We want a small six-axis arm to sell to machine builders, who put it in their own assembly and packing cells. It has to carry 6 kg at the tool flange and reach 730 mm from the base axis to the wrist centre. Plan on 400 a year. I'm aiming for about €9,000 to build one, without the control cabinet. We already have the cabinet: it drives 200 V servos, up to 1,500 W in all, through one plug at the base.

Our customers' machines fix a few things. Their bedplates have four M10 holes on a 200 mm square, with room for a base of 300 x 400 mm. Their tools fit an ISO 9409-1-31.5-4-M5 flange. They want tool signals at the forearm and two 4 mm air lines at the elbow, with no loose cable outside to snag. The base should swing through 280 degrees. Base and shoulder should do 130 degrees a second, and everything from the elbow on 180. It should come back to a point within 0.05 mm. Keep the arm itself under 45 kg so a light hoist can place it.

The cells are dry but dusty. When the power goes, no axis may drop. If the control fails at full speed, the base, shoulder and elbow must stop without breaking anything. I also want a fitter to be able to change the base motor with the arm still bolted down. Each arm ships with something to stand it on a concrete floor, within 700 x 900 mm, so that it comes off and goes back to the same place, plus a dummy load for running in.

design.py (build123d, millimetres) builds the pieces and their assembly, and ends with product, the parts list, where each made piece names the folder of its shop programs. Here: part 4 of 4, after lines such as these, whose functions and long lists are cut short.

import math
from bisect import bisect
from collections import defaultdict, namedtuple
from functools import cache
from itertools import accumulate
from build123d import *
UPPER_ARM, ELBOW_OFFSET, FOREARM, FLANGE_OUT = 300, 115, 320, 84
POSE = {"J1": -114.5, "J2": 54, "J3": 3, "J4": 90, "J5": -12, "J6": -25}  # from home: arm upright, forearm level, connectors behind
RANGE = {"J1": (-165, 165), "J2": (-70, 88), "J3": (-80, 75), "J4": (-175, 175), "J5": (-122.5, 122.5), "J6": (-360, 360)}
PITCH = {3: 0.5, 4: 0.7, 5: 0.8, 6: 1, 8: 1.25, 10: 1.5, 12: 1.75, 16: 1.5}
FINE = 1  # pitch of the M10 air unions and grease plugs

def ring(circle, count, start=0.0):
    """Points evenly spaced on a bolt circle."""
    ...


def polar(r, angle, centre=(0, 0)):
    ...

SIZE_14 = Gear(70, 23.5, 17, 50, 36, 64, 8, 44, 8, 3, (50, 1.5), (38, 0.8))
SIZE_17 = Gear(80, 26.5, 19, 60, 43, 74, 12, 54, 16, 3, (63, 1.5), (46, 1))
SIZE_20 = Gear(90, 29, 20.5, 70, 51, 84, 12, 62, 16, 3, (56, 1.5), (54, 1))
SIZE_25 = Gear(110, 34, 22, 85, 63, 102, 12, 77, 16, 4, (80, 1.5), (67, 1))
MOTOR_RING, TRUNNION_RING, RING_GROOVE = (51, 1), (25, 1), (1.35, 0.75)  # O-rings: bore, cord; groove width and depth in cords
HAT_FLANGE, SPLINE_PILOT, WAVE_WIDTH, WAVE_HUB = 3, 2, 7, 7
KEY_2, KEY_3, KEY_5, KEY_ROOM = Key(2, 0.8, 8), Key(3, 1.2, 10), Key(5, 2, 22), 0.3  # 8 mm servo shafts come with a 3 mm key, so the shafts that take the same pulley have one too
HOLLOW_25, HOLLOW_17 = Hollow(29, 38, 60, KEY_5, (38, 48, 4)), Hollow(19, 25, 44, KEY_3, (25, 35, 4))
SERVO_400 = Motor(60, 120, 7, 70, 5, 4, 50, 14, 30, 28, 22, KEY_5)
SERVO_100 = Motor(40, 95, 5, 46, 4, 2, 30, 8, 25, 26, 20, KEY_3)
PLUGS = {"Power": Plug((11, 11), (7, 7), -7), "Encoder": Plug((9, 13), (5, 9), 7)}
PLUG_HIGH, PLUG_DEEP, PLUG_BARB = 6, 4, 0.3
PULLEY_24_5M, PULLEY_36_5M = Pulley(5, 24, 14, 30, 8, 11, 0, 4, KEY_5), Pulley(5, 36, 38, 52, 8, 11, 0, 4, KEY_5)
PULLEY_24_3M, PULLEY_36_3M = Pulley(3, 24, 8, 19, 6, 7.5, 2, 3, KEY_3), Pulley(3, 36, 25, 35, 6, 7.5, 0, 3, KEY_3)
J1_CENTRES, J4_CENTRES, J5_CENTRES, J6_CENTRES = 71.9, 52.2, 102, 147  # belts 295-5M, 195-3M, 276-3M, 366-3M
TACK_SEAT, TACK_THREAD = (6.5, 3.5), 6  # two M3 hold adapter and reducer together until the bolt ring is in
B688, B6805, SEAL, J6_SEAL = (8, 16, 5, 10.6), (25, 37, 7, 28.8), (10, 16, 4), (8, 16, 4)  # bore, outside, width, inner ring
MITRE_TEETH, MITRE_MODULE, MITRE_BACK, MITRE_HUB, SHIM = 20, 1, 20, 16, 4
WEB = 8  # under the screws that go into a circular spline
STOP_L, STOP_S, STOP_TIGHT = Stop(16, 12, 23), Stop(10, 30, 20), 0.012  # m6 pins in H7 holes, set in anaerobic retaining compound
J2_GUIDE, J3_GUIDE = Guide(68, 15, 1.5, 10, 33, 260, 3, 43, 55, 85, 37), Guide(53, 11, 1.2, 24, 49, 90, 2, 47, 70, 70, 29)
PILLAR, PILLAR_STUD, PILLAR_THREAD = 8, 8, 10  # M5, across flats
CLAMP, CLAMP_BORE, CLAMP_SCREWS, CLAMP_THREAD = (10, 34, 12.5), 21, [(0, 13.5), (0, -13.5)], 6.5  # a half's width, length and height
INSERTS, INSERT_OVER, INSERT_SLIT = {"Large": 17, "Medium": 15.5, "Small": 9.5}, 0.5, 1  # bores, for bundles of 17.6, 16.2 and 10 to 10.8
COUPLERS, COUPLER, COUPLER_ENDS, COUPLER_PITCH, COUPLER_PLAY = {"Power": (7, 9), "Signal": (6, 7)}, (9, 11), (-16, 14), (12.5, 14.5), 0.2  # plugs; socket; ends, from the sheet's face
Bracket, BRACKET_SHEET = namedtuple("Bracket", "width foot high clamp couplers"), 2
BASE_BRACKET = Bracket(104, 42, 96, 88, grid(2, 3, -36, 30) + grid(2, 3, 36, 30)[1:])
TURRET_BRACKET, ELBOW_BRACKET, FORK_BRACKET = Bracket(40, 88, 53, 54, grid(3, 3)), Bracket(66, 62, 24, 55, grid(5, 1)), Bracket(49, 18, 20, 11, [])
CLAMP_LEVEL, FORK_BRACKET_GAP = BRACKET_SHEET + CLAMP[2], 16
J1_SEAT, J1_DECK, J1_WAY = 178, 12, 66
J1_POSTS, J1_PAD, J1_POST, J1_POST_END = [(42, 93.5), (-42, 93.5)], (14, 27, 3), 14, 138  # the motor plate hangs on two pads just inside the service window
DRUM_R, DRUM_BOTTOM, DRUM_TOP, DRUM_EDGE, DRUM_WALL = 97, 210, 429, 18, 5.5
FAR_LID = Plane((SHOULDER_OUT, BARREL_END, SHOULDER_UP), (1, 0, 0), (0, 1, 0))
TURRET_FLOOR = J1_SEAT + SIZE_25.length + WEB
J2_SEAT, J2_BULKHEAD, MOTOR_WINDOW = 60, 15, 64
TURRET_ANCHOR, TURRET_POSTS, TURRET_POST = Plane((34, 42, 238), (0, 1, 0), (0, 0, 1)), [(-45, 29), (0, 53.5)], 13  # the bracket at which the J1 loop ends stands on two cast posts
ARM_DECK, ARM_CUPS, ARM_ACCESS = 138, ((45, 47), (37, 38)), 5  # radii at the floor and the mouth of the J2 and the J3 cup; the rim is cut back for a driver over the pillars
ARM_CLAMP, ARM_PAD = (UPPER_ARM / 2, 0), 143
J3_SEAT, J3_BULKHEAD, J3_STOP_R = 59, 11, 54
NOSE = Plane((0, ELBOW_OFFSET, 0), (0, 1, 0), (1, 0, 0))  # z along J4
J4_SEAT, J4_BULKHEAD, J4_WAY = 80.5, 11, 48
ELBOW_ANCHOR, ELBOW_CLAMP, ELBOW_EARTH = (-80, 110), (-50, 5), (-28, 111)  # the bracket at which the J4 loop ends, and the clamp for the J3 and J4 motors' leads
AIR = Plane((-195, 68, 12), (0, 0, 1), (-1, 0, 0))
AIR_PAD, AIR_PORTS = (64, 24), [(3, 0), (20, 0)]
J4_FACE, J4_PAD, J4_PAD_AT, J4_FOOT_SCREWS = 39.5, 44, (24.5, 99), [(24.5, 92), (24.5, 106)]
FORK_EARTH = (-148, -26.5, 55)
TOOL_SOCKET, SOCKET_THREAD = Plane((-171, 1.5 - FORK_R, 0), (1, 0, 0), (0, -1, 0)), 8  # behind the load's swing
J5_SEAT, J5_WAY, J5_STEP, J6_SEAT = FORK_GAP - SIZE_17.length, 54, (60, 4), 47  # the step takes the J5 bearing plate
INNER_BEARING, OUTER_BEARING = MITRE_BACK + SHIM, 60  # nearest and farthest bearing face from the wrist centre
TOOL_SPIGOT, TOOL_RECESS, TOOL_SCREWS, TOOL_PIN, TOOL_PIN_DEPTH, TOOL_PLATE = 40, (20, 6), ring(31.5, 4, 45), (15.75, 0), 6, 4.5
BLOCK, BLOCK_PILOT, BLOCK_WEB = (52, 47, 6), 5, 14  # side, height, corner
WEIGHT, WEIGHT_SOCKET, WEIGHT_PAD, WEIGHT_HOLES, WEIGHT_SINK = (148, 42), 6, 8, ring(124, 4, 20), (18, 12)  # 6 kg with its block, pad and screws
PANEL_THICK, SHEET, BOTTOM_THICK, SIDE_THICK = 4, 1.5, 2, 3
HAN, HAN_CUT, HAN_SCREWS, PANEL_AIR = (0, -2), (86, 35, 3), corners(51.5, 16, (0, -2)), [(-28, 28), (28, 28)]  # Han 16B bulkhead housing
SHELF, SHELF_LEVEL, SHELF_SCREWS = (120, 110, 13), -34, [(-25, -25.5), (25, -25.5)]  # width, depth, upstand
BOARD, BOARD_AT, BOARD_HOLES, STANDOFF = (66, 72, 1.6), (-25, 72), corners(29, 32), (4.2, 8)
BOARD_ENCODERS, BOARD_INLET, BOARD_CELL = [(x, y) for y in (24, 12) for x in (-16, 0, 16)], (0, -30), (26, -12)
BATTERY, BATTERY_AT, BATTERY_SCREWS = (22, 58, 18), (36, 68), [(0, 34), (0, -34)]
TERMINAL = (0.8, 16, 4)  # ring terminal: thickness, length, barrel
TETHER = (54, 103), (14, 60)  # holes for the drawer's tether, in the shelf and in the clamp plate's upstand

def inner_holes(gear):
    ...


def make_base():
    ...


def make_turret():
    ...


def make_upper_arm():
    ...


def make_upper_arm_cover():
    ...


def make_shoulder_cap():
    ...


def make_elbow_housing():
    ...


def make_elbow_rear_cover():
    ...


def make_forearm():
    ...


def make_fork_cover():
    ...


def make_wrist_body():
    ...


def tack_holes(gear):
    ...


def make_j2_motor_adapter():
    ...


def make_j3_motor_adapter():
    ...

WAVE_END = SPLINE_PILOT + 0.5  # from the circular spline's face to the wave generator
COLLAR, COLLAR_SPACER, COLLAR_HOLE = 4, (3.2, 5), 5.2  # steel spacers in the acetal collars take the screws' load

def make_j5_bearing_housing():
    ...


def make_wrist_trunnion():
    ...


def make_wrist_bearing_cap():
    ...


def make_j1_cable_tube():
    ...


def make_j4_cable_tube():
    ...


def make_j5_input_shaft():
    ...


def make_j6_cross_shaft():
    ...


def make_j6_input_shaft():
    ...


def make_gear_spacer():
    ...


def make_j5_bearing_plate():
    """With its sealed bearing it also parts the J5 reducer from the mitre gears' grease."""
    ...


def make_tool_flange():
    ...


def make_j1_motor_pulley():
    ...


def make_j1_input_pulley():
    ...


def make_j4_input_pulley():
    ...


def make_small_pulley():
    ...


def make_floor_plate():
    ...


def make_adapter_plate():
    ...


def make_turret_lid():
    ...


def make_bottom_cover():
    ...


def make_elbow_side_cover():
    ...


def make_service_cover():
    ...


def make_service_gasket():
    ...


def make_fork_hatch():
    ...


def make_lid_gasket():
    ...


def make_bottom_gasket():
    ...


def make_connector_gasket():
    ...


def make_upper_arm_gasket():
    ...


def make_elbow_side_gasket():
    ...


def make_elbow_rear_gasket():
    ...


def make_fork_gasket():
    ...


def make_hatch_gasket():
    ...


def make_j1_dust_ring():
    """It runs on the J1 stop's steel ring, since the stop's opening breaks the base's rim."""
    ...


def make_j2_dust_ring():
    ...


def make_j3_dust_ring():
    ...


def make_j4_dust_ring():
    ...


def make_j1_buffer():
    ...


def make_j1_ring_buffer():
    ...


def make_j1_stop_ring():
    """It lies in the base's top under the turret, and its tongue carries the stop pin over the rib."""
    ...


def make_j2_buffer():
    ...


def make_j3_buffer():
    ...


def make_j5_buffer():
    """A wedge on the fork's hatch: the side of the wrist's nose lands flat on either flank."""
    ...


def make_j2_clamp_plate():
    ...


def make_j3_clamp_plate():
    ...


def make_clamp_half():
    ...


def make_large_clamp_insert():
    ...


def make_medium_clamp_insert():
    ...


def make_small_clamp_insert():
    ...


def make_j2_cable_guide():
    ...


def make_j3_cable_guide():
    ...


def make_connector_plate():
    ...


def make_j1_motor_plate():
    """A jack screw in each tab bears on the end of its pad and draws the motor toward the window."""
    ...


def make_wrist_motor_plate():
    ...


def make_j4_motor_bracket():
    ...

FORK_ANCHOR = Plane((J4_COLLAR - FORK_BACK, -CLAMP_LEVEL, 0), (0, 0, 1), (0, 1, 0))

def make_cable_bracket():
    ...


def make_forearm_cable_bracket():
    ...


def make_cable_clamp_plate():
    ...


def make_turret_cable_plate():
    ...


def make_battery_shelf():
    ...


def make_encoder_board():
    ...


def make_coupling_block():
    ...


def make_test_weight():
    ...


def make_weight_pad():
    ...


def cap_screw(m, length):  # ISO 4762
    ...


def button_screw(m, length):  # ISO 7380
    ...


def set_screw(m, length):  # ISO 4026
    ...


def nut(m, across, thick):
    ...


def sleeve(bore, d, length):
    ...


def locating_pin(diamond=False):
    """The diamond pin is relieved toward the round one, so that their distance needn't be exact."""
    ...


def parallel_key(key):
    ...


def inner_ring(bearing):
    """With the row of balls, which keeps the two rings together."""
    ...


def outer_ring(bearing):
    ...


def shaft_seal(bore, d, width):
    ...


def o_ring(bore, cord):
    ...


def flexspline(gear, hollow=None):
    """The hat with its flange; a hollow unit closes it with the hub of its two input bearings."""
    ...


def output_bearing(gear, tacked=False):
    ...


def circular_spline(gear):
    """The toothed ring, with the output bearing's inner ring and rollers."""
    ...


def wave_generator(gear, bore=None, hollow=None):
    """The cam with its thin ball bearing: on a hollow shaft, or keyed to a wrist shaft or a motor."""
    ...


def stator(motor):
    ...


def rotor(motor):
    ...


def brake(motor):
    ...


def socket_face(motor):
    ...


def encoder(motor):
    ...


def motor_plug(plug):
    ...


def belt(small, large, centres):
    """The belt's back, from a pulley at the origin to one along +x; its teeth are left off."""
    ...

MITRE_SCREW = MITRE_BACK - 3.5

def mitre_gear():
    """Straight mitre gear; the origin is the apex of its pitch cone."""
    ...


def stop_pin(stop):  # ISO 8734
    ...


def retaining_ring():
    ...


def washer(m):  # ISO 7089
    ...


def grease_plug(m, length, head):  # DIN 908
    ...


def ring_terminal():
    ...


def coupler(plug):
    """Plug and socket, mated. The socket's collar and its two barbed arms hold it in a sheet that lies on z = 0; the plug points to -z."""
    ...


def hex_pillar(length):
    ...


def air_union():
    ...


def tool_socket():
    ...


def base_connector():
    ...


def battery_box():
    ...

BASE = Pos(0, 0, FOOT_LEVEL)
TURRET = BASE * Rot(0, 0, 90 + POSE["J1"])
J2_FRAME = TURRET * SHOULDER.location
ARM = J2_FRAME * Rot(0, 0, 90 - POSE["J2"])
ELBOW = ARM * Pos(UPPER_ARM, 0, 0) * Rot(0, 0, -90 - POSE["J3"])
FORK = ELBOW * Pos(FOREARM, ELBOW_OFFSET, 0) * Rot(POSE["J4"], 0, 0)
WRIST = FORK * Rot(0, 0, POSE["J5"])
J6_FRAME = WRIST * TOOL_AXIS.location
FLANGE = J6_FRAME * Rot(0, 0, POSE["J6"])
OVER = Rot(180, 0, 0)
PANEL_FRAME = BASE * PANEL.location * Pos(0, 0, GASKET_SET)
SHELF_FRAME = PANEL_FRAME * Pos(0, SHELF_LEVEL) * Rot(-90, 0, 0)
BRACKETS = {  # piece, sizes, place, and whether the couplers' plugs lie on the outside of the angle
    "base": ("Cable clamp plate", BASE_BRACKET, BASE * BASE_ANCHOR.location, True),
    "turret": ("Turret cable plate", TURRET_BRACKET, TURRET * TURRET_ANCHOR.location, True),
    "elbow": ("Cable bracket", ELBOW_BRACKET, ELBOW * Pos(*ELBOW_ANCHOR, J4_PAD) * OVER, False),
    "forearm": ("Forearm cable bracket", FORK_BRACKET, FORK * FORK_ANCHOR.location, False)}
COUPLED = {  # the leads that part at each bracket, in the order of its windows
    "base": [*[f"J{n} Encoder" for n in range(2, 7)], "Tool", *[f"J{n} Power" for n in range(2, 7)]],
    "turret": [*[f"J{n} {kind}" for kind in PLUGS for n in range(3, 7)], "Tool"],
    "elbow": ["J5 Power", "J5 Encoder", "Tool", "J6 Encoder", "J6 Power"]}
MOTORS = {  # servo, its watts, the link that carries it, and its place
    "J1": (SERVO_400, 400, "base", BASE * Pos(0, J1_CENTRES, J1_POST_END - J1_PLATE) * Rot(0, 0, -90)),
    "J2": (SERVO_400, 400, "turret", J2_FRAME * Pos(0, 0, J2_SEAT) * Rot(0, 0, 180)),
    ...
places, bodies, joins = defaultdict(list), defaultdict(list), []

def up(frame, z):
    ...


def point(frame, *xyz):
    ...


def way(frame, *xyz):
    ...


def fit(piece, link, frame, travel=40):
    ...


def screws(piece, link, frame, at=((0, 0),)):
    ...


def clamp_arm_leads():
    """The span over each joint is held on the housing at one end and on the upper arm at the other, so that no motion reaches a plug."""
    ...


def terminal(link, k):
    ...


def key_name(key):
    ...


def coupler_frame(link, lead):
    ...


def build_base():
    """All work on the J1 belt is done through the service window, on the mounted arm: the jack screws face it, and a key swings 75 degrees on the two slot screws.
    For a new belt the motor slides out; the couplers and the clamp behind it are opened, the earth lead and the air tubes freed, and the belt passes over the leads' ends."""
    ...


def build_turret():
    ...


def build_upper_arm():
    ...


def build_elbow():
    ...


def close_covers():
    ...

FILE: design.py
def fit_load():
    block = up(FLANGE, FLANGE_OUT - BLOCK_PILOT)
    weight = up(block, BLOCK[1] - WEIGHT_SOCKET)
    joins.append(["Weight pad-1", "Test weight-1", "glue"])
    return [fit("Coupling block", "flange", block), screws("Screw M5x16", "flange", up(block, BLOCK_WEB), TOOL_SCREWS), fit("Test weight", "flange", weight),
            screws("Screw M10x40", "flange", up(weight, WEIGHT[1] - WEIGHT_SINK[1])), fit("Weight pad", "flange", up(weight, WEIGHT[1]))]


# ================================================================ harness
# Four sections, each made and tested with its plugs on: drawer to base couplers, through J1 to the turret's couplers, through J2 and J3 to the elbow's, and through J4 to the wrist.
# Each moving section is threaded toward the base, slim coupler plugs first, then its earth lead and the air tubes, which push into their unions.
# The leads are robot cable for 360 degrees of twist a metre and moving bends of 7.5 diameters: fine-stranded ETFE cores, PTFE wrap, served screen and a PUR wear sheath. They lie loose and greased.
LEAD, POWER_LEAD, EARTH_LEAD, BEND, SLEEVE = 4, 4.5, 2.8, 3.1, 12  # diameters; the radius of a bend that lies still, in diameters; the braided wear sleeve on the J4 loop
# The loops in which the leads twist between two clamps: 575 mm and 290 degrees a metre at J1, under the turret's lid; 515 mm and 340 at J4, round the back of the elbow housing.
# No lead in them bends tighter than 7.5 diameters, so the twist passes the bends. Corners: x, y, z, radius.
J1_BEND, J4_BEND, LOOP_TOP = 38, 36, DRUM_TOP - 22
LOOP_LEVEL, LOOP_SIDE = TURRET_ANCHOR.origin.Z + CLAMP_LEVEL, TURRET_ANCHOR.origin.Y
LOOP_BACK = -math.ceil(math.sqrt(4 * J1_BEND ** 2 - LOOP_SIDE ** 2))
J1_LOOP = [(0, 0, TURRET_FLOOR, 0), (0, 0, LOOP_TOP, J1_BEND), (LOOP_BACK, LOOP_SIDE, LOOP_TOP, J1_BEND), (LOOP_BACK, LOOP_SIDE, LOOP_LEVEL, J1_BEND),
           (TURRET_ANCHOR.origin.X - TURRET_BRACKET.clamp + CLAMP[0] / 2, LOOP_SIDE, LOOP_LEVEL, 0)]
J4_LEVEL = J4_PAD - CLAMP_LEVEL
J4_LOOP = [(ELBOW_ANCHOR[0], ELBOW_ANCHOR[1] - ELBOW_BRACKET.clamp + CLAMP[0] / 2, J4_LEVEL, 0), (ELBOW_ANCHOR[0], 42, J4_LEVEL, J4_BEND), (ELBOW_ANCHOR[0], -20, 8, J4_BEND), (-149, -16, 0, J4_BEND),
           (-164, ELBOW_OFFSET, 0, J4_BEND + 6), (FOREARM + FORK_ANCHOR.origin.X + FORK_BRACKET.clamp + CLAMP[0] / 2, ELBOW_OFFSET, 0, 0)]
# Over J2 and J3 the leads leave the housing's clamp toward the joint's axis, about a sixth of their span before it, so the span keeps its length as the joint turns.
# With 5 mm of slack they bend to a radius of 40 at the least, and sweep 32 mm to each side, clear of deck and cover.
ARM_LEVEL, SPAN_BOW = ARM_PAD + CLAMP[2], 18


def cable(d, finish, route):
    """A lead along straight runs between the corners (link, frame, x, y, z), with a round bend at each; a wider radius may follow z."""
    spots = [Vector(*point(frame, *xyz[:3])) for _, frame, *xyz in route]
    runs = [(b - a).normalized() for a, b in zip(spots, spots[1:])]
    through = [(route[0][0], spots[0], runs[0])]
    for (link, _, *sizes), corner, before, after in zip(route[1:], spots[1:], runs, runs[1:]):
        reach = max([BEND * d, *sizes[3:]]) * math.tan(math.radians(before.get_angle(after)) / 2)
        through += [(link, corner - before * reach, before), (link, corner + after * reach, after)] if reach > 0.5 else [(link, corner, after)]
    through.append((route[-1][0], spots[-1], runs[-1]))
    return {"d": d, "finish": finish, "through": [[link, [round(v, 2) for v in at], [round(v, 4) for v in run]] for link, at, run in through]}


def strand(link, frame, middle, aside, beyond=0):
    """The corners of a lead that keeps its place beside a bundle's middle line, and runs on straight beyond its end."""
    spots, aside = [Vector(p[:3]) for p in middle], Vector(aside)
    runs = [(b - a).normalized() for a, b in zip(spots, spots[1:])]
    route = [(link, frame, *(spots[0] + aside))]
    for corner, (*_, radius), before, after in zip(spots[1:], middle[1:], runs, runs[1:]):
        across, inward = (before + after).normalized(), (after - before * after.dot(before)).normalized()
        route.append((link, frame, *(corner + aside - before * (aside.dot(across) / before.dot(across))), radius - aside.dot(inward)))
        aside -= across * (2 * aside.dot(across))
    return route + [(link, frame, *(spots[-1] + aside + runs[-1] * beyond))]


def to_plug(joint, kind, free=16):
    """The last run, square into a motor's power plug or encoder plug."""
    motor, _, link, frame = MOTORS[joint]
    return [(link, frame * socket_face(motor).location, PLUGS[kind].at, 0, PLUG_HIGH + out) for out in (free, 0)]


def to_terminal(link, k, free=22):
    return [(link, terminal(link, k), TERMINAL[1] + out, 0, TERMINAL[2] / 2) for out in (free, 0)]


# Where each lead lies in the clamps of J1, of the upper arm, of J4 and of the elbow's motors.
WRIST_LEADS, AIR_TUBES = COUPLED["elbow"], ["Air 1", "Air 2"]
ELBOW_LEADS = ["J4 Encoder", "J4 Power", "J3 Encoder", "J3 Power"]
ARM_LEADS = [*ELBOW_LEADS, *AIR_TUBES, "Earth", *WRIST_LEADS[::-1]]
IN_J1 = dict(zip(["J2 Power", "Earth", "J3 Power", "Tool", *[f"J{n} Encoder" for n in range(2, 7)], *AIR_TUBES, "J4 Power", "J5 Power", "J6 Power"], [*ring(5.4, 4), *ring(13.6, 10, 108)]))
IN_ARM = dict(zip(ARM_LEADS, sorted([*ring(4.7, 3), *ring(12.2, 9, 20)])))
IN_J4 = dict(zip([*WRIST_LEADS, "Earth"], [*sorted(ring(6.8, 5, 10)), (0, 0)]))
IN_ELBOW = dict(zip(ELBOW_LEADS, ring(5.9, 4, 135)))


def through_coupler(link, lead, free=(8, 8)):
    """The last run into a coupler's socket, and the first run out of its plug."""
    frame, (plug, socket) = coupler_frame(link, lead), COUPLER_ENDS
    return [(link, frame, 0, 0, z) for z in (socket + free[0], socket)], [(link, frame, 0, 0, z) for z in (plug, plug - free[1])]


def service_loop(side, z):
    """Slack toward the base's wall, so that the drawer comes out 100 mm for the cell and the board."""
    return [("base", BASE, side * x, y, z) for x, y in ((68, -82), (68, -50))]


def through_j1(lead, x_from, y_from=25):
    """Down in front of the base's bracket, up through its clamp and the hollow shaft, round the loop and through the turret's clamp."""
    (x, y), clamp = IN_J1[lead], J1_POST_END - BASE_BRACKET.clamp
    low = clamp - 27 + x * math.copysign(1, x_from)
    return [("base", BASE, x_from, y_from, low), ("base", BASE, x, y, low), ("base", BASE, x, y, clamp + CLAMP[0] / 2),
            *strand("turret", TURRET, J1_LOOP, Vector(x, y).rotate(Axis.Z, -90 - POSE["J1"]), 10)]


def over_guide(guide, link, frame, lead, sense):
    """Up through a guide, in nested rows, and inward through the clamp over it."""
    k, (across, high) = ARM_LEADS.index(lead), IN_ARM[lead]
    row, column = k % guide.rows, k // guide.rows
    along = sense * (LEAD + 0.2) * (column + row % 2 / 2 - len(ARM_LEADS) / guide.rows / 2 + 0.25)
    x, y = polar(guide.r + 3.7 * (row - (guide.rows - 1) / 2), math.degrees(along / guide.r))
    frame = frame * Rot(0, 0, guide.at)
    return [(link, frame, *xyz) for xyz in ((x, y, guide.start), (x, y, ARM_DECK - 4), (guide.r - 6.5, sense * across, ARM_LEVEL + high), (guide.clamp - CLAMP[0] / 2, sense * across, ARM_LEVEL + high))]


def free_span(guide, link, frame, lead, sense):
    """From the housing's clamp over the joint's axis to the upper arm's clamp; the slack lies in a bow."""
    (across, high), reach = IN_ARM[lead], 32
    z, (x, _), wide = ARM_LEVEL + high, ARM_CLAMP, 15 * LEAD
    return [(link, frame * Rot(0, 0, guide.at), guide.clamp - CLAMP[0] / 2 - reach, sense * across, z, wide), ("upper arm", ARM, x - sense * 3 * reach, across + SPAN_BOW, z, wide),
            ("upper arm", ARM, x - sense * reach, across, z, wide), ("upper arm", ARM, x - sense * CLAMP[0] / 2, across, z)]


def through_j2(lead):
    rise = over_guide(J2_GUIDE, "turret", J2_FRAME, lead, 1)
    return [(*rise[0][:4], 0), *rise, *free_span(J2_GUIDE, "turret", J2_FRAME, lead, 1)]


def through_j3(lead):
    rise = over_guide(J3_GUIDE, "elbow", ELBOW, lead, -1)
    return [(*rise[0][:4], in_elbow(lead)), *rise, *free_span(J3_GUIDE, "elbow", ELBOW, lead, -1)][::-1]


def in_elbow(lead):
    """The level at which a lead leaves the J3 guide, over the J4 motor."""
    return 27 + LEAD * (ARM_LEADS.index(lead) % 2)


def through_j4(lead):
    """Through the elbow's clamp, round the loop, and through the hollow shaft and the forearm's clamp."""
    x, z = IN_J4[lead]
    first, *loop, (_, _, *end) = strand("elbow", ELBOW, J4_LOOP, (x, 0, z))
    return [("elbow", ELBOW * Pos(0, 8), *first[2:]), first, *loop, *[("forearm", ELBOW * Pos(on, 0), *end) for on in (-CLAMP[0], 13)]]


def to_elbow_motor(lead):
    (joint, plug), (across, high), (x, y) = lead.split(), IN_ELBOW[lead], ELBOW_CLAMP
    x, z = x + across, J4_PAD - CLAMP[2] + high
    route = [("elbow", ELBOW, x, y + along, z - dip) for along, dip in ((43, 7), (19, 7), (8, 0), (-24 - high, 0))]  # under the stop pin's boss
    return route + (to_plug(joint, plug, 18) if joint == "J3" else [("elbow", ELBOW, x - 6, y - 24 - high, -36 - high), *to_plug(joint, plug)])


def earth_leads(start):
    """From the connector to the stud in the base, and from stud to stud up to the forearm; the two at the upper arm's stud cross in its clamp."""
    cap, (across, high) = TURRET * FAR_LID.location, IN_ARM["Earth"]
    past = [("upper arm", ARM, ARM_CLAMP[0] + side * 26, across, ARM_LEVEL + high) for side in (1, -1)]
    routes = [[*start, *service_loop(1, 88), ("base", BASE, -80, -45, 118), *to_terminal("base", 0)],
              [*to_terminal("base", 1, 16)[::-1], *through_j1("Earth", -54, 16), ("turret", TURRET, -4, 48, 305), ("turret", cap, -70, -22, -34), ("turret", cap, -25, -22, -24), *to_terminal("turret", 1)],
              [*to_terminal("turret", 0)[::-1], ("turret", cap, -20, 22, -24), ("turret", cap, -6, 56, -40), *through_j2("Earth"), past[0], *to_terminal("upper arm", 0, 10)],
              [*to_terminal("upper arm", 1, 10)[::-1], past[1], *through_j3("Earth"), *to_terminal("elbow", 0, 14)],
              [*to_terminal("elbow", 1, 14)[::-1], ("elbow", ELBOW, ELBOW_ANCHOR[0] + 12, 78, 24), *through_j4("Earth"), ("forearm", FORK, -178, 5, FORK_EARTH[2] + 2), *to_terminal("forearm", 0)]]
    return [cable(EARTH_LEAD, "green-yellow rubber", route) for route in routes]


def sections(lead, start):
    """A lead's routes from the drawer to its motor or to the tool socket, parted at each bracket on its way."""
    side = -1 if "Power" in lead else 1
    x, depth = BASE_BRACKET.couplers[COUPLED["base"].index(lead)]
    out = 40 - depth / 3
    socket, plug = through_coupler("base", lead, (16, out))
    routes = [[*start, *service_loop(side, 112 - depth), *socket], [*plug, *through_j1(lead, x, out + 3.5)]]
    if lead not in ARM_LEADS:
        return [routes[0], [*routes[1], ("turret", TURRET, 8, 49, 305), *to_plug(*lead.split(), 40)]]
    socket, plug = through_coupler("turret", lead, (10, 18))
    routes = [routes[0], routes[1] + socket, [*plug, *through_j2(lead), *through_j3(lead)]]
    if lead in ELBOW_LEADS:
        return [*routes[:2], routes[2] + to_elbow_motor(lead)]
    nest = LEAD * WRIST_LEADS[::-1].index(lead)
    socket, plug = through_coupler("elbow", lead, (13 + nest, 8))
    routes[2] += [("elbow", ELBOW, nest - 8, ELBOW_ANCHOR[1] + 25 + nest, J4_LEVEL), *socket]
    if lead == "Tool":
        end = [("forearm", FORK * TOOL_SOCKET.location, 0, 0, z) for z in (-20, -15)]
    else:
        end = [("forearm", FORK, -178, 35, (-10 if "J5" in lead else 10) + 3 * side), *to_plug(*lead.split())]
    return [*routes, [*plug, *through_j4(lead), *end]]

def harness():
    def from_connector(x, y):
        return [("base", PANEL_FRAME, x, HAN[1] + y, PANEL_THICK - 18 - out) for out in (0, 18)]

    def from_board(x, y, rise):
        return [("base", SHELF_FRAME * Pos(*BOARD_AT, STANDOFF[1] + BOARD[2]), x, y, out) for out in (0, rise)]

    leads = []
    for n, joint in enumerate(MOTORS):
        for side, plug in zip((-1, 1), PLUGS):
            kind = POWER_LEAD if side < 0 and n < 3 else LEAD, "orange rubber" if side < 0 else "green rubber"
            start = from_connector(10 + 12 * (n % 3), 10 - 10 * (n // 3)) if side < 0 else from_board(*BOARD_ENCODERS[n], 26 + 10 * (n // 3))
            if joint == "J1":  # with slack for the drawer, or for the motor to come out
                routes = [[*start, *[("base", BASE, side * x, y, z) for x, y, z in ((87, -44, 48), (87, 42, 40), (56, 42, 20), (40, 4, 12))], *to_plug(joint, plug, 36)]]
            else:
                routes = sections(f"{joint} {plug}", start)
            leads += [cable(*kind, route) for route in routes]
    for k, (tube, inlet, outlet) in enumerate(zip(AIR_TUBES, PANEL_AIR, AIR_PORTS)):
        port, side = ELBOW * AIR.location, math.copysign(1, inlet[0])
        leads.append(cable(LEAD, "blue plastic", [*[("base", PANEL_FRAME, *inlet, z) for z in (PANEL_THICK - 8, -40)], *[("base", BASE, side * 92, y, 62) for y in (-40, 40)], *through_j1(tube, side * 58, 34),
                                                  ("turret", TURRET, 6, 14 - LEAD * k, 262), ("turret", TURRET, 60, 14 - LEAD * k, 272), *through_j2(tube), *through_j3(tube),
                                                  *[("elbow", ELBOW, x, 66 + 5 * k, 37) for x in (-45, -112)], ("elbow", port, *outlet, -45), ("elbow", port, *outlet, -8)]))
    leads += [cable(LEAD, "grey rubber", route) for route in sections("Tool", from_connector(0, 10))]
    leads += earth_leads(from_connector(-36, 10))
    first, *loop, (_, *end) = strand("elbow", ELBOW, J4_LOOP, (0, 0, 0), -CLAMP[0])
    leads.append(cable(SLEEVE, "black fabric", [("elbow", ELBOW * Pos(0, -CLAMP[0]), *first[2:]), *loop, ("forearm", *end)]))
    eye = BRACKETS["base"][2] * Plane.XZ.location * Pos(*TETHER[1])  # the tether is taut before the leads are, with the drawer 104 mm out
    leads.append(cable(1.5, "steel", [*[("base", SHELF_FRAME, *TETHER[0], SHEET + z) for z in (0, 12)], ("base", BASE, -40, -52, 34), *[("base", eye, 0, 0, -z) for z in (14, BRACKET_SHEET)]]))
    leads.append(cable(5, "grey rubber", [from_connector(BOARD_AT[0], 0)[0], *from_board(*BOARD_INLET, HAN[1] - SHELF_LEVEL - STANDOFF[1] - BOARD[2])[::-1]]))
    cell = SHELF_FRAME * Pos(BATTERY_AT[0], BOARD_AT[1] + BOARD_CELL[1])
    for y, colour in ((-1, "red"), (1, "black")):
        leads.append(cable(1.3, colour + " rubber", [("base", cell, 0, y, SHEET + BATTERY[2]), ("base", cell, 0, y, 26), *from_board(BOARD_CELL[0], BOARD_CELL[1] + y, 26 - STANDOFF[1] - BOARD[2])[::-1]]))
    return leads


# ================================================================ list of pieces
TEAL = "#0a858c paint"


def made(material, finish, *names, **more):
    return {name: {"folder": name.lower().replace(" ", "_"), "material": material, "finish": finish, **more} for name in names}


def thread(m, start, end, male=False, pitch=None):
    return {"male": male, "d": m, "pitch": pitch or PITCH[m], "from": start, "to": end}


def servo_pieces(watts, motor, torque, grams):
    name = f"AC servo motor {watts} W 200 V {torque} Nm 3000 rpm (6000 at most), {motor.side} mm frame, with oil seal, 24 V spring brake and 23-bit multiturn encoder"
    parts = {"stator": (0.55, "black paint"), "rotor": (0.2, "steel"), "brake": (0.2, "dark grey paint"), "encoder": (0.05, "black plastic")}
    pieces = {f"Servo {watts} W {part}": {"bought": name, "finish": finish, "grams": round(grams * share)} for part, (share, finish) in parts.items()}
    if motor.holes == 4:
        pieces[f"Servo {watts} W rotor"]["threads"] = [thread(4, [0, 0, motor.shaft_length], [0, 0, motor.shaft_length - 10])]
    return pieces


def reducer_pieces(joint, gear, model, grams, bore=None):
    shares = (0.2, 0.3, 0.32, 0.18) if "hollow" in model else (0.16, 0.33, 0.35, 0.16)
    parts = dict(zip(("flexspline", "output bearing", "circular spline", "wave generator"), shares))
    pieces = {f"{joint} {part}": {"bought": f"strain wave reducer {model} with crossed roller bearing and lip seal", "material": "alloy steel 42CrMo4", "finish": "blackened steel" if joint == "J6" else "steel",
                                  "grams": round(grams * share)} for part, share in parts.items()}
    pieces[f"{joint} circular spline"]["threads"] = [thread(gear.m, [x, y, gear.length], [x, y, gear.length - 2.5 * gear.m]) for x, y in inner_holes(gear)]
    if joint in ("J2", "J3"):
        pieces[f"{joint} output bearing"]["threads"] = [thread(3, [x, y, HAT_FLANGE], [x, y, HAT_FLANGE + TACK_THREAD]) for x, y in tack_holes(gear)]
    if bore:
        z = gear.length - WAVE_END - WAVE_WIDTH - WAVE_HUB / 2
        pieces[f"{joint} wave generator"]["threads"] = [thread(3, [bore / 2 + 5, 0, z], [bore / 2, 0, z])]
    return pieces


def all_pieces():
    standards = {"Screw": "ISO4762", "Button screw": "ISO7380", "Set screw": "ISO4026", "Washer": "ISO7089"}
    stops = ("Large", STOP_L), ("Small", STOP_S)
    return {
        **made("aluminium A356", TEAL, "Base", "Turret", "Shoulder cap", "Upper arm", "Upper arm cover", "Elbow housing", "Elbow rear cover", "Forearm", "Fork cover", "Wrist body"),
        **made("aluminium 5052-H32", TEAL, "Turret lid", "Connector plate", "Elbow side cover", "Service cover"),
        **made("mild steel S235", TEAL, "Fork hatch"),
        **made("mild steel S235", "#1d3529 paint", "Floor plate"),
        **made("mild steel S235", "zinc steel", "J1 motor plate", "Wrist motor plate", "J4 motor bracket", "J2 clamp plate", "J3 clamp plate"),
        **made("structural steel S355", "blackened steel", "J1 stop ring"),
        **made("rubber NBR", "black rubber", *[f"{size} clamp insert" for size in INSERTS]),
        **made("steel DC01", "zinc steel", "Bottom cover", "Cable bracket", "Cable clamp plate", "Turret cable plate", "Forearm cable bracket", "Battery shelf"),
        **made("aluminium 6061-T6", "aluminium", "Adapter plate", "J2 motor adapter", "J3 motor adapter", "J5 bearing housing", "J5 bearing plate", "Wrist bearing cap", "J1 motor pulley", "J1 input pulley", "J4 input pulley", "Small pulley", "Clamp half"),
        **made("alloy steel 42CrMo4", "steel", "J5 input shaft", "J6 cross shaft", "J6 input shaft"),
        **made("steel C45", "steel", "Wrist trunnion", "Gear spacer"),
        **made("steel C45", "blackened steel", "Tool flange"),
        **made("acetal (POM)", "white plastic", "J1 cable tube", "J4 cable tube"),
        **made("rubber NBR", "black rubber", "Lid gasket", "Bottom gasket", "Connector gasket", "Upper arm gasket", "Elbow side gasket", "Elbow rear gasket", "Fork gasket", "Hatch gasket", "Service gasket"),
        **made("TPU", "black rubber", "J1 buffer", "J1 ring buffer", "J2 buffer", "J3 buffer", "J5 buffer"),
        **made("PA12", "white plastic", "J2 cable guide", "J3 cable guide"),
        **made("felt", "dark grey felt", "J1 dust ring", "J2 dust ring", "J3 dust ring", "J4 dust ring"),
        **made("FR4", "green", "Encoder board"),
        **made("aluminium 6061-T6", "black paint", "Coupling block"),
        **made("mild steel S235", "#d8d0d4 paint", "Test weight"),
        **made("rubber NBR", "black rubber", "Weight pad"),
        **servo_pieces(400, SERVO_400, 1.27, 1600), **servo_pieces(100, SERVO_100, 0.32, 600),
        **reducer_pieces("J1", SIZE_25, "size 25, 80:1, open at the output, keyed hollow shaft 38 x 29 in a sealed input hub,", 1750),
        **reducer_pieces("J2", SIZE_25, "SHG-25-160-2SO, keyed bore 14,", 1100), **reducer_pieces("J3", SIZE_20, "SHG-20-120-2SO, keyed bore 14,", 810),
        **reducer_pieces("J4", SIZE_17, "size 17, 80:1, open at the output, keyed hollow shaft 25 x 19 in a sealed input hub,", 800),
        **reducer_pieces("J5", SIZE_17, "SHF-17-80-2SO", 570, 8), **reducer_pieces("J6", SIZE_14, "SHF-14-80-2SO", 410, 6),
        **{f"{joint} belt": {"bought": f"toothed belt HTD {size}", "material": "rubber CR", "finish": "black rubber", "grams": grams}
           for joint, size, grams in (("J1", "295-5M-9", 11), ("J4", "195-3M-6", 3), ("J5", "276-3M-6", 4), ("J6", "366-3M-6", 5))},
        **{f"Bearing {size} {part}": {"bought": f"BEARING {size}"} for size in (688, 6805) for part in ("inner", "outer")},  # the 2RS kind, sealed on both sides
        **{name: {"bought": f"ORING {name.split()[-1]}", "material": "rubber NBR"} for name in places if name.startswith("O-ring")},
        **{f"{size} stop pin": {"bought": f"hardened dowel pin ISO 8734 {stop.pin} x {stop.deep + stop.out}", "material": "bearing steel 100Cr6", "finish": "steel"} for size, stop in stops},
        **{key_name(key): {"bought": f"parallel key DIN 6885 A {key_name(key).split()[-1]}", "material": "steel C45", "finish": "steel"} for key in (KEY_2, KEY_3)},
        **{name: {"bought": f"{standards[name.rpartition(' ')[0]]} {name.split()[-1]}"} for name in places if name.rpartition(" ")[0] in standards},
        "Mitre gear": {"bought": "mitre gear, module 1, 20 teeth, bore 8 with keyway, hardened", "material": "steel C45", "finish": "steel", "grams": 14,
                       "threads": [thread(3, [MITRE_HUB / 2, 0, MITRE_SCREW], [B688[0] / 2, 0, MITRE_SCREW])]},
        **{name: {"bought": "radial shaft seal {} x {} x {}".format(*size), "material": "rubber NBR", "finish": "black rubber", "grams": grams}
           for name, size, grams in (("Shaft seal", SEAL, 1), ("J6 shaft seal", J6_SEAL, 1), ("J1 shaft seal", HOLLOW_25.seal, 4), ("J4 shaft seal", HOLLOW_17.seal, 2))},
        **{name: {"bought": f"steel hexagon pillar M5 x {length}, male and female", "finish": "zinc steel", "grams": grams,
                  "threads": [thread(5, [0, 0, 0], [0, 0, -PILLAR_STUD], True), thread(5, [0, 0, length], [0, 0, length - PILLAR_THREAD])]}
           for name, length, grams in (("Hex pillar", J3_GUIDE.pillar, 30), ("Long hex pillar", J2_GUIDE.pillar, 37))},
        "Collar spacer": {"bought": "steel spacer sleeve 3.2 x 5 x 4", "finish": "zinc steel", "grams": 0.4},
        "Power plug": {"bought": "keyed and latched servo power plug, 6 poles, 250 V 10 A", "finish": "black plastic", "grams": 5},
        "Encoder plug": {"bought": "keyed and latched servo encoder plug, 5 poles and screen, 30 V 1 A", "finish": "grey plastic", "grams": 4},
        "Base connector": {"bought": "heavy-duty connector Han 16B with 72 DD insert, 250 V 10 A, with earth screw", "finish": "grey paint", "grams": 260},
        "Tool socket": {"bought": "M12 panel socket, 12 poles, 30 V 1.5 A, with cap", "finish": "nickel", "grams": 20, "threads": [thread(16, [0, 0, 0], [0, 0, -8], True)]},
        "Air union": {"bought": "push-in bulkhead union for 4 mm air tube, M10x1", "finish": "nickel", "grams": 12, "threads": [thread(10, [0, 0, 0], [0, 0, -8], True, FINE)]},
        "Union nut": {"bought": "bulkhead lock nut M10x1, 13 across flats", "finish": "nickel", "grams": 2, "threads": [thread(10, [0, 0, 0], [0, 0, 3], pitch=FINE)]},
        "Grease plug": {"bought": "screw plug DIN 908 M10x1 with moulded seal", "finish": "zinc steel", "grams": 7, "threads": [thread(10, [0, 0, 0], [0, 0, -WEB], True, FINE)]},
        "Small grease plug": {"bought": "screw plug M6 with moulded seal", "finish": "zinc steel", "grams": 2, "threads": [thread(6, [0, 0, 0], [0, 0, -5], True)]},
        "Retaining ring": {"bought": "snap ring without lugs for a 16 mm bore", "material": "spring steel", "finish": "blackened steel", "flexible": True},
        "Ring terminal": {"bought": "toothed earth ring terminal M4, 1.5 mm2", "material": "copper", "finish": "tin", "grams": 1},
        "Power coupler": {"bought": "coded and latched in-line power connector pair, 6 poles, 250 V 9 A, snap-in socket", "finish": "black plastic", "grams": 3},
        "Signal coupler": {"bought": "coded and latched in-line signal connector pair, 12 poles and screen, 30 V 1.5 A, snap-in socket", "finish": "grey plastic", "grams": 3},
        "Battery box": {"bought": "encoder battery box with one 3.6 V ER14505 primary lithium cell and PTC fuse", "finish": "black plastic", "grams": 32},
        "Standoff": {"bought": "STANDOFF M3x8"},
        "Nut": {"bought": "ISO4032 M3"},
        "Locating pin": {"bought": "locating pin 6 x 16, round, with tapered nose, hardened", "material": "bearing steel 100Cr6", "finish": "steel"},
        "Diamond pin": {"bought": "locating pin 6 x 16, diamond, with tapered nose, hardened", "material": "bearing steel 100Cr6", "finish": "steel"}}


def copies(name, shape):
    return [frame * shape for frame in places[name]]


def hinge(name, on, moves, frame, sense=1):
    joint = {"name": name, "type": "hinge", "on": on, "moves": moves, "at": point(frame, 0, 0, 0), "axis": way(frame, 0, 0, sense)}
    return joint | ({"range": [end - POSE[name] for end in RANGE[name]]} if name in RANGE else {})


def drive(joint, rated, peak, speed, **more):
    spindle = bodies[joint + " rotor"][0]
    return {"joint": joint, "by": [spindle.replace("rotor", "stator"), spindle], "rated": rated, "peak": peak, "speed": speed, "brake": True, **more}


def belt_stage(joint, driven):
    wheels = [next(name for name in bodies[link] if "pulley" in name) for link in (joint + " rotor", driven)]
    return {"follows": joint + " rotor", "drive": driven, "between": wheels, "belt": f"{joint} belt-1"}


def wave_stage(joint, follows, ratio, output="circular spline"):
    return {"follows": follows, "drive": joint, "ratio": ratio, "between": [f"{joint} wave generator-1", f"{joint} {output}-1"], "unit": True}


def pose(seconds, *angles):
    return {"move": {joint: angle - POSE[joint] for joint, angle in zip(POSE, angles)}, "seconds": seconds}


if __name__ == "__main__":
    order = [*build_base(), *build_turret(), *build_upper_arm(), *build_elbow(), *clamp_arm_leads(), *close_covers(), *fit_load()]
    assembly = Compound(children=[
        *copies("Base", make_base()),  # Base
        *copies("Turret", make_turret()),  # Turret
        *copies("Shoulder cap", make_shoulder_cap()),  # Shoulder cap
        *copies("Upper arm", make_upper_arm()),  # Upper arm
        *copies("Upper arm cover", make_upper_arm_cover()),  # Upper arm cover
        *copies("Elbow housing", make_elbow_housing()),  # Elbow housing
        *copies("Elbow rear cover", make_elbow_rear_cover()),  # Elbow rear cover
        *copies("Forearm", make_forearm()),  # Forearm
        *copies("Fork cover", make_fork_cover()),  # Fork cover
        *copies("Wrist body", make_wrist_body()),  # Wrist body
        *copies("Turret lid", make_turret_lid()),  # Turret lid
        *copies("Connector plate", make_connector_plate()),  # Connector plate
        *copies("Elbow side cover", make_elbow_side_cover()),  # Elbow side cover
        *copies("Fork hatch", make_fork_hatch()),  # Fork hatch
        *copies("Floor plate", make_floor_plate()),  # Floor plate
        *copies("J1 motor plate", make_j1_motor_plate()),  # J1 motor plate
        *copies("Wrist motor plate", make_wrist_motor_plate()),  # Wrist motor plate
        *copies("J4 motor bracket", make_j4_motor_bracket()),  # J4 motor bracket
        *copies("Bottom cover", make_bottom_cover()),  # Bottom cover
        *copies("Cable bracket", make_cable_bracket()),  # Cable bracket
        *copies("Cable clamp plate", make_cable_clamp_plate()),  # Cable clamp plate
        *copies("Battery shelf", make_battery_shelf()),  # Battery shelf
        *copies("Adapter plate", make_adapter_plate()),  # Adapter plate
        *copies("J2 motor adapter", make_j2_motor_adapter()),  # J2 motor adapter
        *copies("J3 motor adapter", make_j3_motor_adapter()),  # J3 motor adapter
        *copies("J5 bearing housing", make_j5_bearing_housing()),  # J5 bearing housing
        *copies("Wrist bearing cap", make_wrist_bearing_cap()),  # Wrist bearing cap
        *copies("J1 motor pulley", make_j1_motor_pulley()),  # J1 motor pulley
        *copies("J1 input pulley", make_j1_input_pulley()),  # J1 input pulley
        *copies("J4 input pulley", make_j4_input_pulley()),  # J4 input pulley
        *copies("Small pulley", make_small_pulley()),  # Small pulley
        *copies("J5 input shaft", make_j5_input_shaft()),  # J5 input shaft
        *copies("J6 cross shaft", make_j6_cross_shaft()),  # J6 cross shaft
        *copies("J6 input shaft", make_j6_input_shaft()),  # J6 input shaft
        *copies("Wrist trunnion", make_wrist_trunnion()),  # Wrist trunnion
        *copies("Gear spacer", make_gear_spacer()),  # Gear spacer
        *copies("Tool flange", make_tool_flange()),  # Tool flange
        *copies("J1 cable tube", make_j1_cable_tube()),  # J1 cable tube
        *copies("J4 cable tube", make_j4_cable_tube()),  # J4 cable tube
        *copies("Lid gasket", make_lid_gasket()),  # Lid gasket
        *copies("Bottom gasket", make_bottom_gasket()),  # Bottom gasket
        *copies("Connector gasket", make_connector_gasket()),  # Connector gasket
        *copies("Upper arm gasket", make_upper_arm_gasket()),  # Upper arm gasket
        *copies("Elbow side gasket", make_elbow_side_gasket()),  # Elbow side gasket
        *copies("Elbow rear gasket", make_elbow_rear_gasket()),  # Elbow rear gasket
        *copies("Fork gasket", make_fork_gasket()),  # Fork gasket
        *copies("Hatch gasket", make_hatch_gasket()),  # Hatch gasket
        *copies("J1 dust ring", make_j1_dust_ring()),  # J1 dust ring
        *copies("J2 dust ring", make_j2_dust_ring()),  # J2 dust ring
        *copies("J3 dust ring", make_j3_dust_ring()),  # J3 dust ring
        *copies("J4 dust ring", make_j4_dust_ring()),  # J4 dust ring
        *copies("Service cover", make_service_cover()),  # Service cover
        *copies("Service gasket", make_service_gasket()),  # Service gasket
        *copies("Turret cable plate", make_turret_cable_plate()),  # Turret cable plate
        *copies("J5 bearing plate", make_j5_bearing_plate()),  # J5 bearing plate
        *copies("J1 buffer", make_j1_buffer()),  # J1 buffer
        *copies("J2 buffer", make_j2_buffer()),  # J2 buffer
        *copies("J3 buffer", make_j3_buffer()),  # J3 buffer
        *copies("J5 buffer", make_j5_buffer()),  # J5 buffer
        *copies("J2 cable guide", make_j2_cable_guide()),  # J2 cable guide
        *copies("J3 cable guide", make_j3_cable_guide()),  # J3 cable guide
        *copies("J1 stop ring", make_j1_stop_ring()),  # J1 stop ring
        *copies("J1 ring buffer", make_j1_ring_buffer()),  # J1 ring buffer
        *copies("J2 clamp plate", make_j2_clamp_plate()),  # J2 clamp plate
        *copies("J3 clamp plate", make_j3_clamp_plate()),  # J3 clamp plate
        *copies("Forearm cable bracket", make_forearm_cable_bracket()),  # Forearm cable bracket
        *copies("Clamp half", make_clamp_half()),  # Clamp half
        *copies("Large clamp insert", make_large_clamp_insert()),  # Large clamp insert
        *copies("Medium clamp insert", make_medium_clamp_insert()),  # Medium clamp insert
        *copies("Small clamp insert", make_small_clamp_insert()),  # Small clamp insert
        *copies("Encoder board", make_encoder_board()),  # Encoder board
        *copies("Coupling block", make_coupling_block()),  # Coupling block
        *copies("Test weight", make_test_weight()),  # Test weight
        *copies("Weight pad", make_weight_pad()),  # Weight pad
        *copies("Servo 400 W stator", stator(SERVO_400)),  # Servo 400 W stator
        *copies("Servo 400 W rotor", rotor(SERVO_400)),  # Servo 400 W rotor
        *copies("Servo 400 W brake", brake(SERVO_400)),  # Servo 400 W brake
        *copies("Servo 400 W encoder", encoder(SERVO_400)),  # Servo 400 W encoder
        *copies("Servo 100 W stator", stator(SERVO_100)),  # Servo 100 W stator
        *copies("Servo 100 W rotor", rotor(SERVO_100)),  # Servo 100 W rotor
        *copies("Servo 100 W brake", brake(SERVO_100)),  # Servo 100 W brake
        *copies("Servo 100 W encoder", encoder(SERVO_100)),  # Servo 100 W encoder
        *copies("J1 flexspline", flexspline(SIZE_25, hollow=HOLLOW_25)),  # J1 flexspline
        *copies("J1 output bearing", output_bearing(SIZE_25)),  # J1 output bearing
        *copies("J1 circular spline", circular_spline(SIZE_25)),  # J1 circular spline
        *copies("J1 wave generator", wave_generator(SIZE_25, hollow=HOLLOW_25)),  # J1 wave generator
        *copies("J2 flexspline", flexspline(SIZE_25)),  # J2 flexspline
        *copies("J2 output bearing", output_bearing(SIZE_25, tacked=True)),  # J2 output bearing
        *copies("J2 circular spline", circular_spline(SIZE_25)),  # J2 circular spline
        *copies("J2 wave generator", wave_generator(SIZE_25)),  # J2 wave generator
        *copies("J3 flexspline", flexspline(SIZE_20)),  # J3 flexspline
        *copies("J3 output bearing", output_bearing(SIZE_20, tacked=True)),  # J3 output bearing
        *copies("J3 circular spline", circular_spline(SIZE_20)),  # J3 circular spline
        *copies("J3 wave generator", wave_generator(SIZE_20)),  # J3 wave generator
        *copies("J4 flexspline", flexspline(SIZE_17, hollow=HOLLOW_17)),  # J4 flexspline
        *copies("J4 output bearing", output_bearing(SIZE_17)),  # J4 output bearing
        *copies("J4 circular spline", circular_spline(SIZE_17)),  # J4 circular spline
        *copies("J4 wave generator", wave_generator(SIZE_17, hollow=HOLLOW_17)),  # J4 wave generator
        *copies("J5 flexspline", flexspline(SIZE_17)),  # J5 flexspline
        *copies("J5 output bearing", output_bearing(SIZE_17)),  # J5 output bearing
        *copies("J5 circular spline", circular_spline(SIZE_17)),  # J5 circular spline
        *copies("J5 wave generator", wave_generator(SIZE_17, bore=8)),  # J5 wave generator
        *copies("J6 flexspline", flexspline(SIZE_14)),  # J6 flexspline
        *copies("J6 output bearing", output_bearing(SIZE_14)),  # J6 output bearing
        *copies("J6 circular spline", circular_spline(SIZE_14)),  # J6 circular spline
        *copies("J6 wave generator", wave_generator(SIZE_14, bore=6)),  # J6 wave generator
        *copies("J1 belt", belt(PULLEY_24_5M, PULLEY_36_5M, J1_CENTRES)),  # J1 belt
        *copies("J4 belt", belt(PULLEY_24_3M, PULLEY_36_3M, J4_CENTRES)),  # J4 belt
        *copies("J5 belt", belt(PULLEY_24_3M, PULLEY_24_3M, J5_CENTRES)),  # J5 belt
        *copies("J6 belt", belt(PULLEY_24_3M, PULLEY_24_3M, J6_CENTRES)),  # J6 belt
        *copies("Bearing 688 inner", inner_ring(B688)),  # Bearing 688 inner
        *copies("Bearing 688 outer", outer_ring(B688)),  # Bearing 688 outer
        *copies("Bearing 6805 inner", inner_ring(B6805)),  # Bearing 6805 inner
        *copies("Bearing 6805 outer", outer_ring(B6805)),  # Bearing 6805 outer
        *copies("O-ring 51x1", o_ring(*MOTOR_RING)),  # O-ring 51x1
        *copies("O-ring 80x1.5", o_ring(*SIZE_25.o_ring)),  # O-ring 80x1.5
        *copies("O-ring 67x1", o_ring(*SIZE_25.face_ring)),  # O-ring 67x1
        *copies("O-ring 56x1.5", o_ring(*SIZE_20.o_ring)),  # O-ring 56x1.5
        *copies("O-ring 54x1", o_ring(*SIZE_20.face_ring)),  # O-ring 54x1
        *copies("O-ring 50x1.5", o_ring(*SIZE_14.o_ring)),  # O-ring 50x1.5
        *copies("O-ring 38x0.8", o_ring(*SIZE_14.face_ring)),  # O-ring 38x0.8
        *copies("O-ring 63x1.5", o_ring(*SIZE_17.o_ring)),  # O-ring 63x1.5
        *copies("O-ring 46x1", o_ring(*SIZE_17.face_ring)),  # O-ring 46x1
        *copies("O-ring 25x1", o_ring(*TRUNNION_RING)),  # O-ring 25x1
        *copies("Large stop pin", stop_pin(STOP_L)),  # Large stop pin
        *copies("Small stop pin", stop_pin(STOP_S)),  # Small stop pin
        *copies("Screw M5x12", cap_screw(5, 12)),  # Screw M5x12
        *copies("Set screw M4x6", set_screw(4, 6)),  # Set screw M4x6
        *copies("Screw M12x25", cap_screw(12, 25)),  # Screw M12x25
        *copies("Screw M4x30", cap_screw(4, 30)),  # Screw M4x30
        *copies("Washer M5", washer(5)),  # Washer M5
        *copies("Screw M5x14", cap_screw(5, 14)),  # Screw M5x14
        *copies("Screw M3x6", cap_screw(3, 6)),  # Screw M3x6
        *copies("Screw M4x8", cap_screw(4, 8)),  # Screw M4x8
        *copies("Screw M3x5", cap_screw(3, 5)),  # Screw M3x5
        *copies("Button screw M3x8", button_screw(3, 8)),  # Button screw M3x8
        *copies("Button screw M4x12", button_screw(4, 12)),  # Button screw M4x12
        *copies("Button screw M4x10", button_screw(4, 10)),  # Button screw M4x10
        *copies("Screw M10x35", cap_screw(10, 35)),  # Screw M10x35
        *copies("Screw M4x16", cap_screw(4, 16)),  # Screw M4x16
        *copies("Screw M4x10", cap_screw(4, 10)),  # Screw M4x10
        *copies("Screw M4x45", cap_screw(4, 45)),  # Screw M4x45
        *copies("Button screw M3x10", button_screw(3, 10)),  # Button screw M3x10
        *copies("Washer M4", washer(4)),  # Washer M4
        *copies("Screw M4x12", cap_screw(4, 12)),  # Screw M4x12
        *copies("Screw M3x25", cap_screw(3, 25)),  # Screw M3x25
        *copies("Screw M3x35", cap_screw(3, 35)),  # Screw M3x35
        *copies("Screw M3x12", cap_screw(3, 12)),  # Screw M3x12
        *copies("Screw M3x14", cap_screw(3, 14)),  # Screw M3x14
        *copies("Screw M3x10", cap_screw(3, 10)),  # Screw M3x10
        *copies("Set screw M3x4", set_screw(3, 4)),  # Set screw M3x4
        *copies("Screw M3x22", cap_screw(3, 22)),  # Screw M3x22
        *copies("Screw M3x16", cap_screw(3, 16)),  # Screw M3x16
        *copies("Washer M3", washer(3)),  # Washer M3
        *copies("Screw M5x16", cap_screw(5, 16)),  # Screw M5x16
        *copies("Screw M10x40", cap_screw(10, 40)),  # Screw M10x40
        *copies("Screw M3x30", cap_screw(3, 30)),  # Screw M3x30
        *copies("Screw M4x14", cap_screw(4, 14)),  # Screw M4x14
        *copies("Button screw M5x10", button_screw(5, 10)),  # Button screw M5x10
        *copies("Mitre gear", mitre_gear()),  # Mitre gear
        *copies("Shaft seal", shaft_seal(*SEAL)),  # Shaft seal
        *copies("J6 shaft seal", shaft_seal(*J6_SEAL)),  # J6 shaft seal
        *copies("J1 shaft seal", shaft_seal(*HOLLOW_25.seal)),  # J1 shaft seal
        *copies("J4 shaft seal", shaft_seal(*HOLLOW_17.seal)),  # J4 shaft seal
        *copies("Key 2x2x8", parallel_key(KEY_2)),  # Key 2x2x8
        *copies("Key 3x3x10", parallel_key(KEY_3)),  # Key 3x3x10
        *copies("Hex pillar", hex_pillar(J3_GUIDE.pillar)),  # Hex pillar
        *copies("Long hex pillar", hex_pillar(J2_GUIDE.pillar)),  # Long hex pillar
        *copies("Collar spacer", sleeve(*COLLAR_SPACER, COLLAR)),  # Collar spacer
        *copies("Power plug", motor_plug(PLUGS["Power"])),  # Power plug
        *copies("Encoder plug", motor_plug(PLUGS["Encoder"])),  # Encoder plug
        *copies("Base connector", base_connector()),  # Base connector
        *copies("Tool socket", tool_socket()),  # Tool socket
        *copies("Air union", air_union()),  # Air union
        *copies("Union nut", nut(10, 13, 3)),  # Union nut
        *copies("Grease plug", grease_plug(10, WEB, 3)),  # Grease plug
        *copies("Small grease plug", grease_plug(6, 5, 2.5)),  # Small grease plug
        *copies("Retaining ring", retaining_ring()),  # Retaining ring
        *copies("Ring terminal", ring_terminal()),  # Ring terminal
        *copies("Power coupler", coupler(COUPLERS["Power"])),  # Power coupler
        *copies("Signal coupler", coupler(COUPLERS["Signal"])),  # Signal coupler
        *copies("Battery box", battery_box()),  # Battery box
        *copies("Standoff", sleeve(3, *STANDOFF)),  # Standoff
        *copies("Nut", nut(3, 5.5, 2.4)),  # Nut
        *copies("Locating pin", locating_pin()),  # Locating pin
        *copies("Diamond pin", locating_pin(diamond=True)),  # Diamond pin
    ])

    product = {
        "name": "Six-axis industrial robot arm, 6 kg",
        "yearly": 400,
        "pieces": all_pieces(),
        "bodies": dict(bodies),
        "joins": joins,
        "joints": [
            hinge("J1", "base", "turret", up(BASE, J1_SEAT + 12)),
            hinge("J2", "turret", "upper arm", up(J2_FRAME, J2_SEAT + 20), -1),
            hinge("J3", "upper arm", "elbow", up(ELBOW, J3_SEAT + 20), -1),
            hinge("J4", "elbow", "forearm", up(ELBOW * NOSE.location, J4_SEAT + 11)),
            hinge("J5", "forearm", "wrist", FORK),
            hinge("J6", "wrist", "flange", up(J6_FRAME, J6_SEAT + 10)),
            *[hinge(joint + " rotor", link, joint + " rotor", frame) for joint, (_, _, link, frame) in MOTORS.items()],
            hinge("J1 input", "base", "J1 input", up(BASE, J1_SEAT)),
            hinge("J4 input", "elbow", "J4 input", up(ELBOW * NOSE.location, J4_SEAT)),
            hinge("J5 input", "forearm", "J5 input", up(FORK, OUTER_BEARING - B688[2])),
            hinge("J6 input", "wrist", "J6 input", up(J6_FRAME, INNER_BEARING + B688[2])),
            hinge("J6 cross shaft", "wrist", "J6 cross shaft", up(WRIST * OVER, INNER_BEARING + B688[2]))],
        "couples": [  # an output taken from the circular spline raises the ratio by one
            wave_stage("J1", "J1 input", 81), belt_stage("J1", "J1 input"),
            wave_stage("J2", "J2 rotor", -161),
            wave_stage("J3", "J3 rotor", 121, "flexspline"),
            wave_stage("J4", "J4 input", 81), belt_stage("J4", "J4 input"),
            wave_stage("J5", "J5 input", -80, "flexspline"), belt_stage("J5", "J5 input"),
            wave_stage("J6", "J6 input", 81), {"follows": "J6 cross shaft", "drive": "J6 input", "ratio": -1, "between": ["Mitre gear-2", "Mitre gear-1"]}, belt_stage("J6", "J6 cross shaft")],
        # Rated: the motor's torque x ratio x efficiency (0.5 hollow, 0.67 to 0.7 otherwise), or the reducer's permitted average load if that is less. Peak: the reducer's repeated peak.
        "drives": [drive("J1", 77, 137, 148), drive("J2", 137, 229, 148), drive("J3", 64, 113, 222), drive("J4", 19, 43, 222), drive("J5", 18, 43, 222), drive("J6", 11, 23, 360, **{"with": "J5"})],
        "tools": [{"on": "Tool flange-1", "at": point(FLANGE, 0, 0, FLANGE_OUT), "payload_kg": 6}],

        # All rails but the backup come from the control cabinet through the base connector (10 A a pin).
        #   200 V three-phase, one cabinet drive for each motor: J1, J2, J3 2.8 A (8.4 peak); J4, J5, J6 1.1 A (3.3). The power plugs take 10 A, the in-line couplers 9 A.
        #     Orange leads, connector to power plug: three phases and earth (0.5 mm2 to J1 to J3, 0.25 mm2 beyond), and the brake pair.
        #   24 V brakes, 0.3 A each, from each drive's brake output, in the orange leads.
        #   24 V, 0.2 A, fused at 0.5 A, and six RS-485 pairs to the encoder board: short grey lead. The board makes 5 V, 1 A.
        #   5 V, 0.12 A each, the backup line and one data pair to each encoder: green leads, board to encoder plug.
        #     Their screens end on the board's sixth pins, which its four screws bond to the base; the other leads' screens end at the base connector's earth screw.
        #   3.6 V backup, 0.2 mA, battery box to board: red and black wires.
        #   24 V tool signals, 1.5 A, to the socket on the forearm: long grey lead. Air at 6 bar to the elbow: two blue tubes.
        #   Earth, 1.5 mm2: green-yellow leads from the connector to a stud in the base, and on to one each in turret, upper arm, elbow housing and forearm.
        # The black braid is the wear sleeve of the J4 loop, and the steel wire is the drawer's tether; neither carries current.
        # Each drive guards its motor against overload by its current.
        # Stop buttons and the gate switch act in the cabinet, on two channels: they remove torque from all drives and drop the brakes.
        "cables": harness(),
        "order": order,
        "show": [pose(1.2, -100, 15, 0, 0, -70, 0), pose(1.8, 60, 20, 5, 0, -65, 180), pose(0.8, 60, 55, 10, 0, -25, 180),
                 pose(1.6, -20, 0, -35, -90, 60, -180), pose(1.5, *POSE.values())],
        "carries": [{"on": ["Tool flange-1"], "newtons": 59}],
        "stands": False,
        "mounted": ["Floor plate-1"],  # by floor anchors, which belong to the site
        "spec": {"grams": 146000, "volts": 200, "watts": 1500, "mates": [["Tool flange-1", "PCD 31.5"]]},  # the mass is an estimate: arm 35 kg, floor plate 97, adapter plate 8.7, test weight 5.5
    }
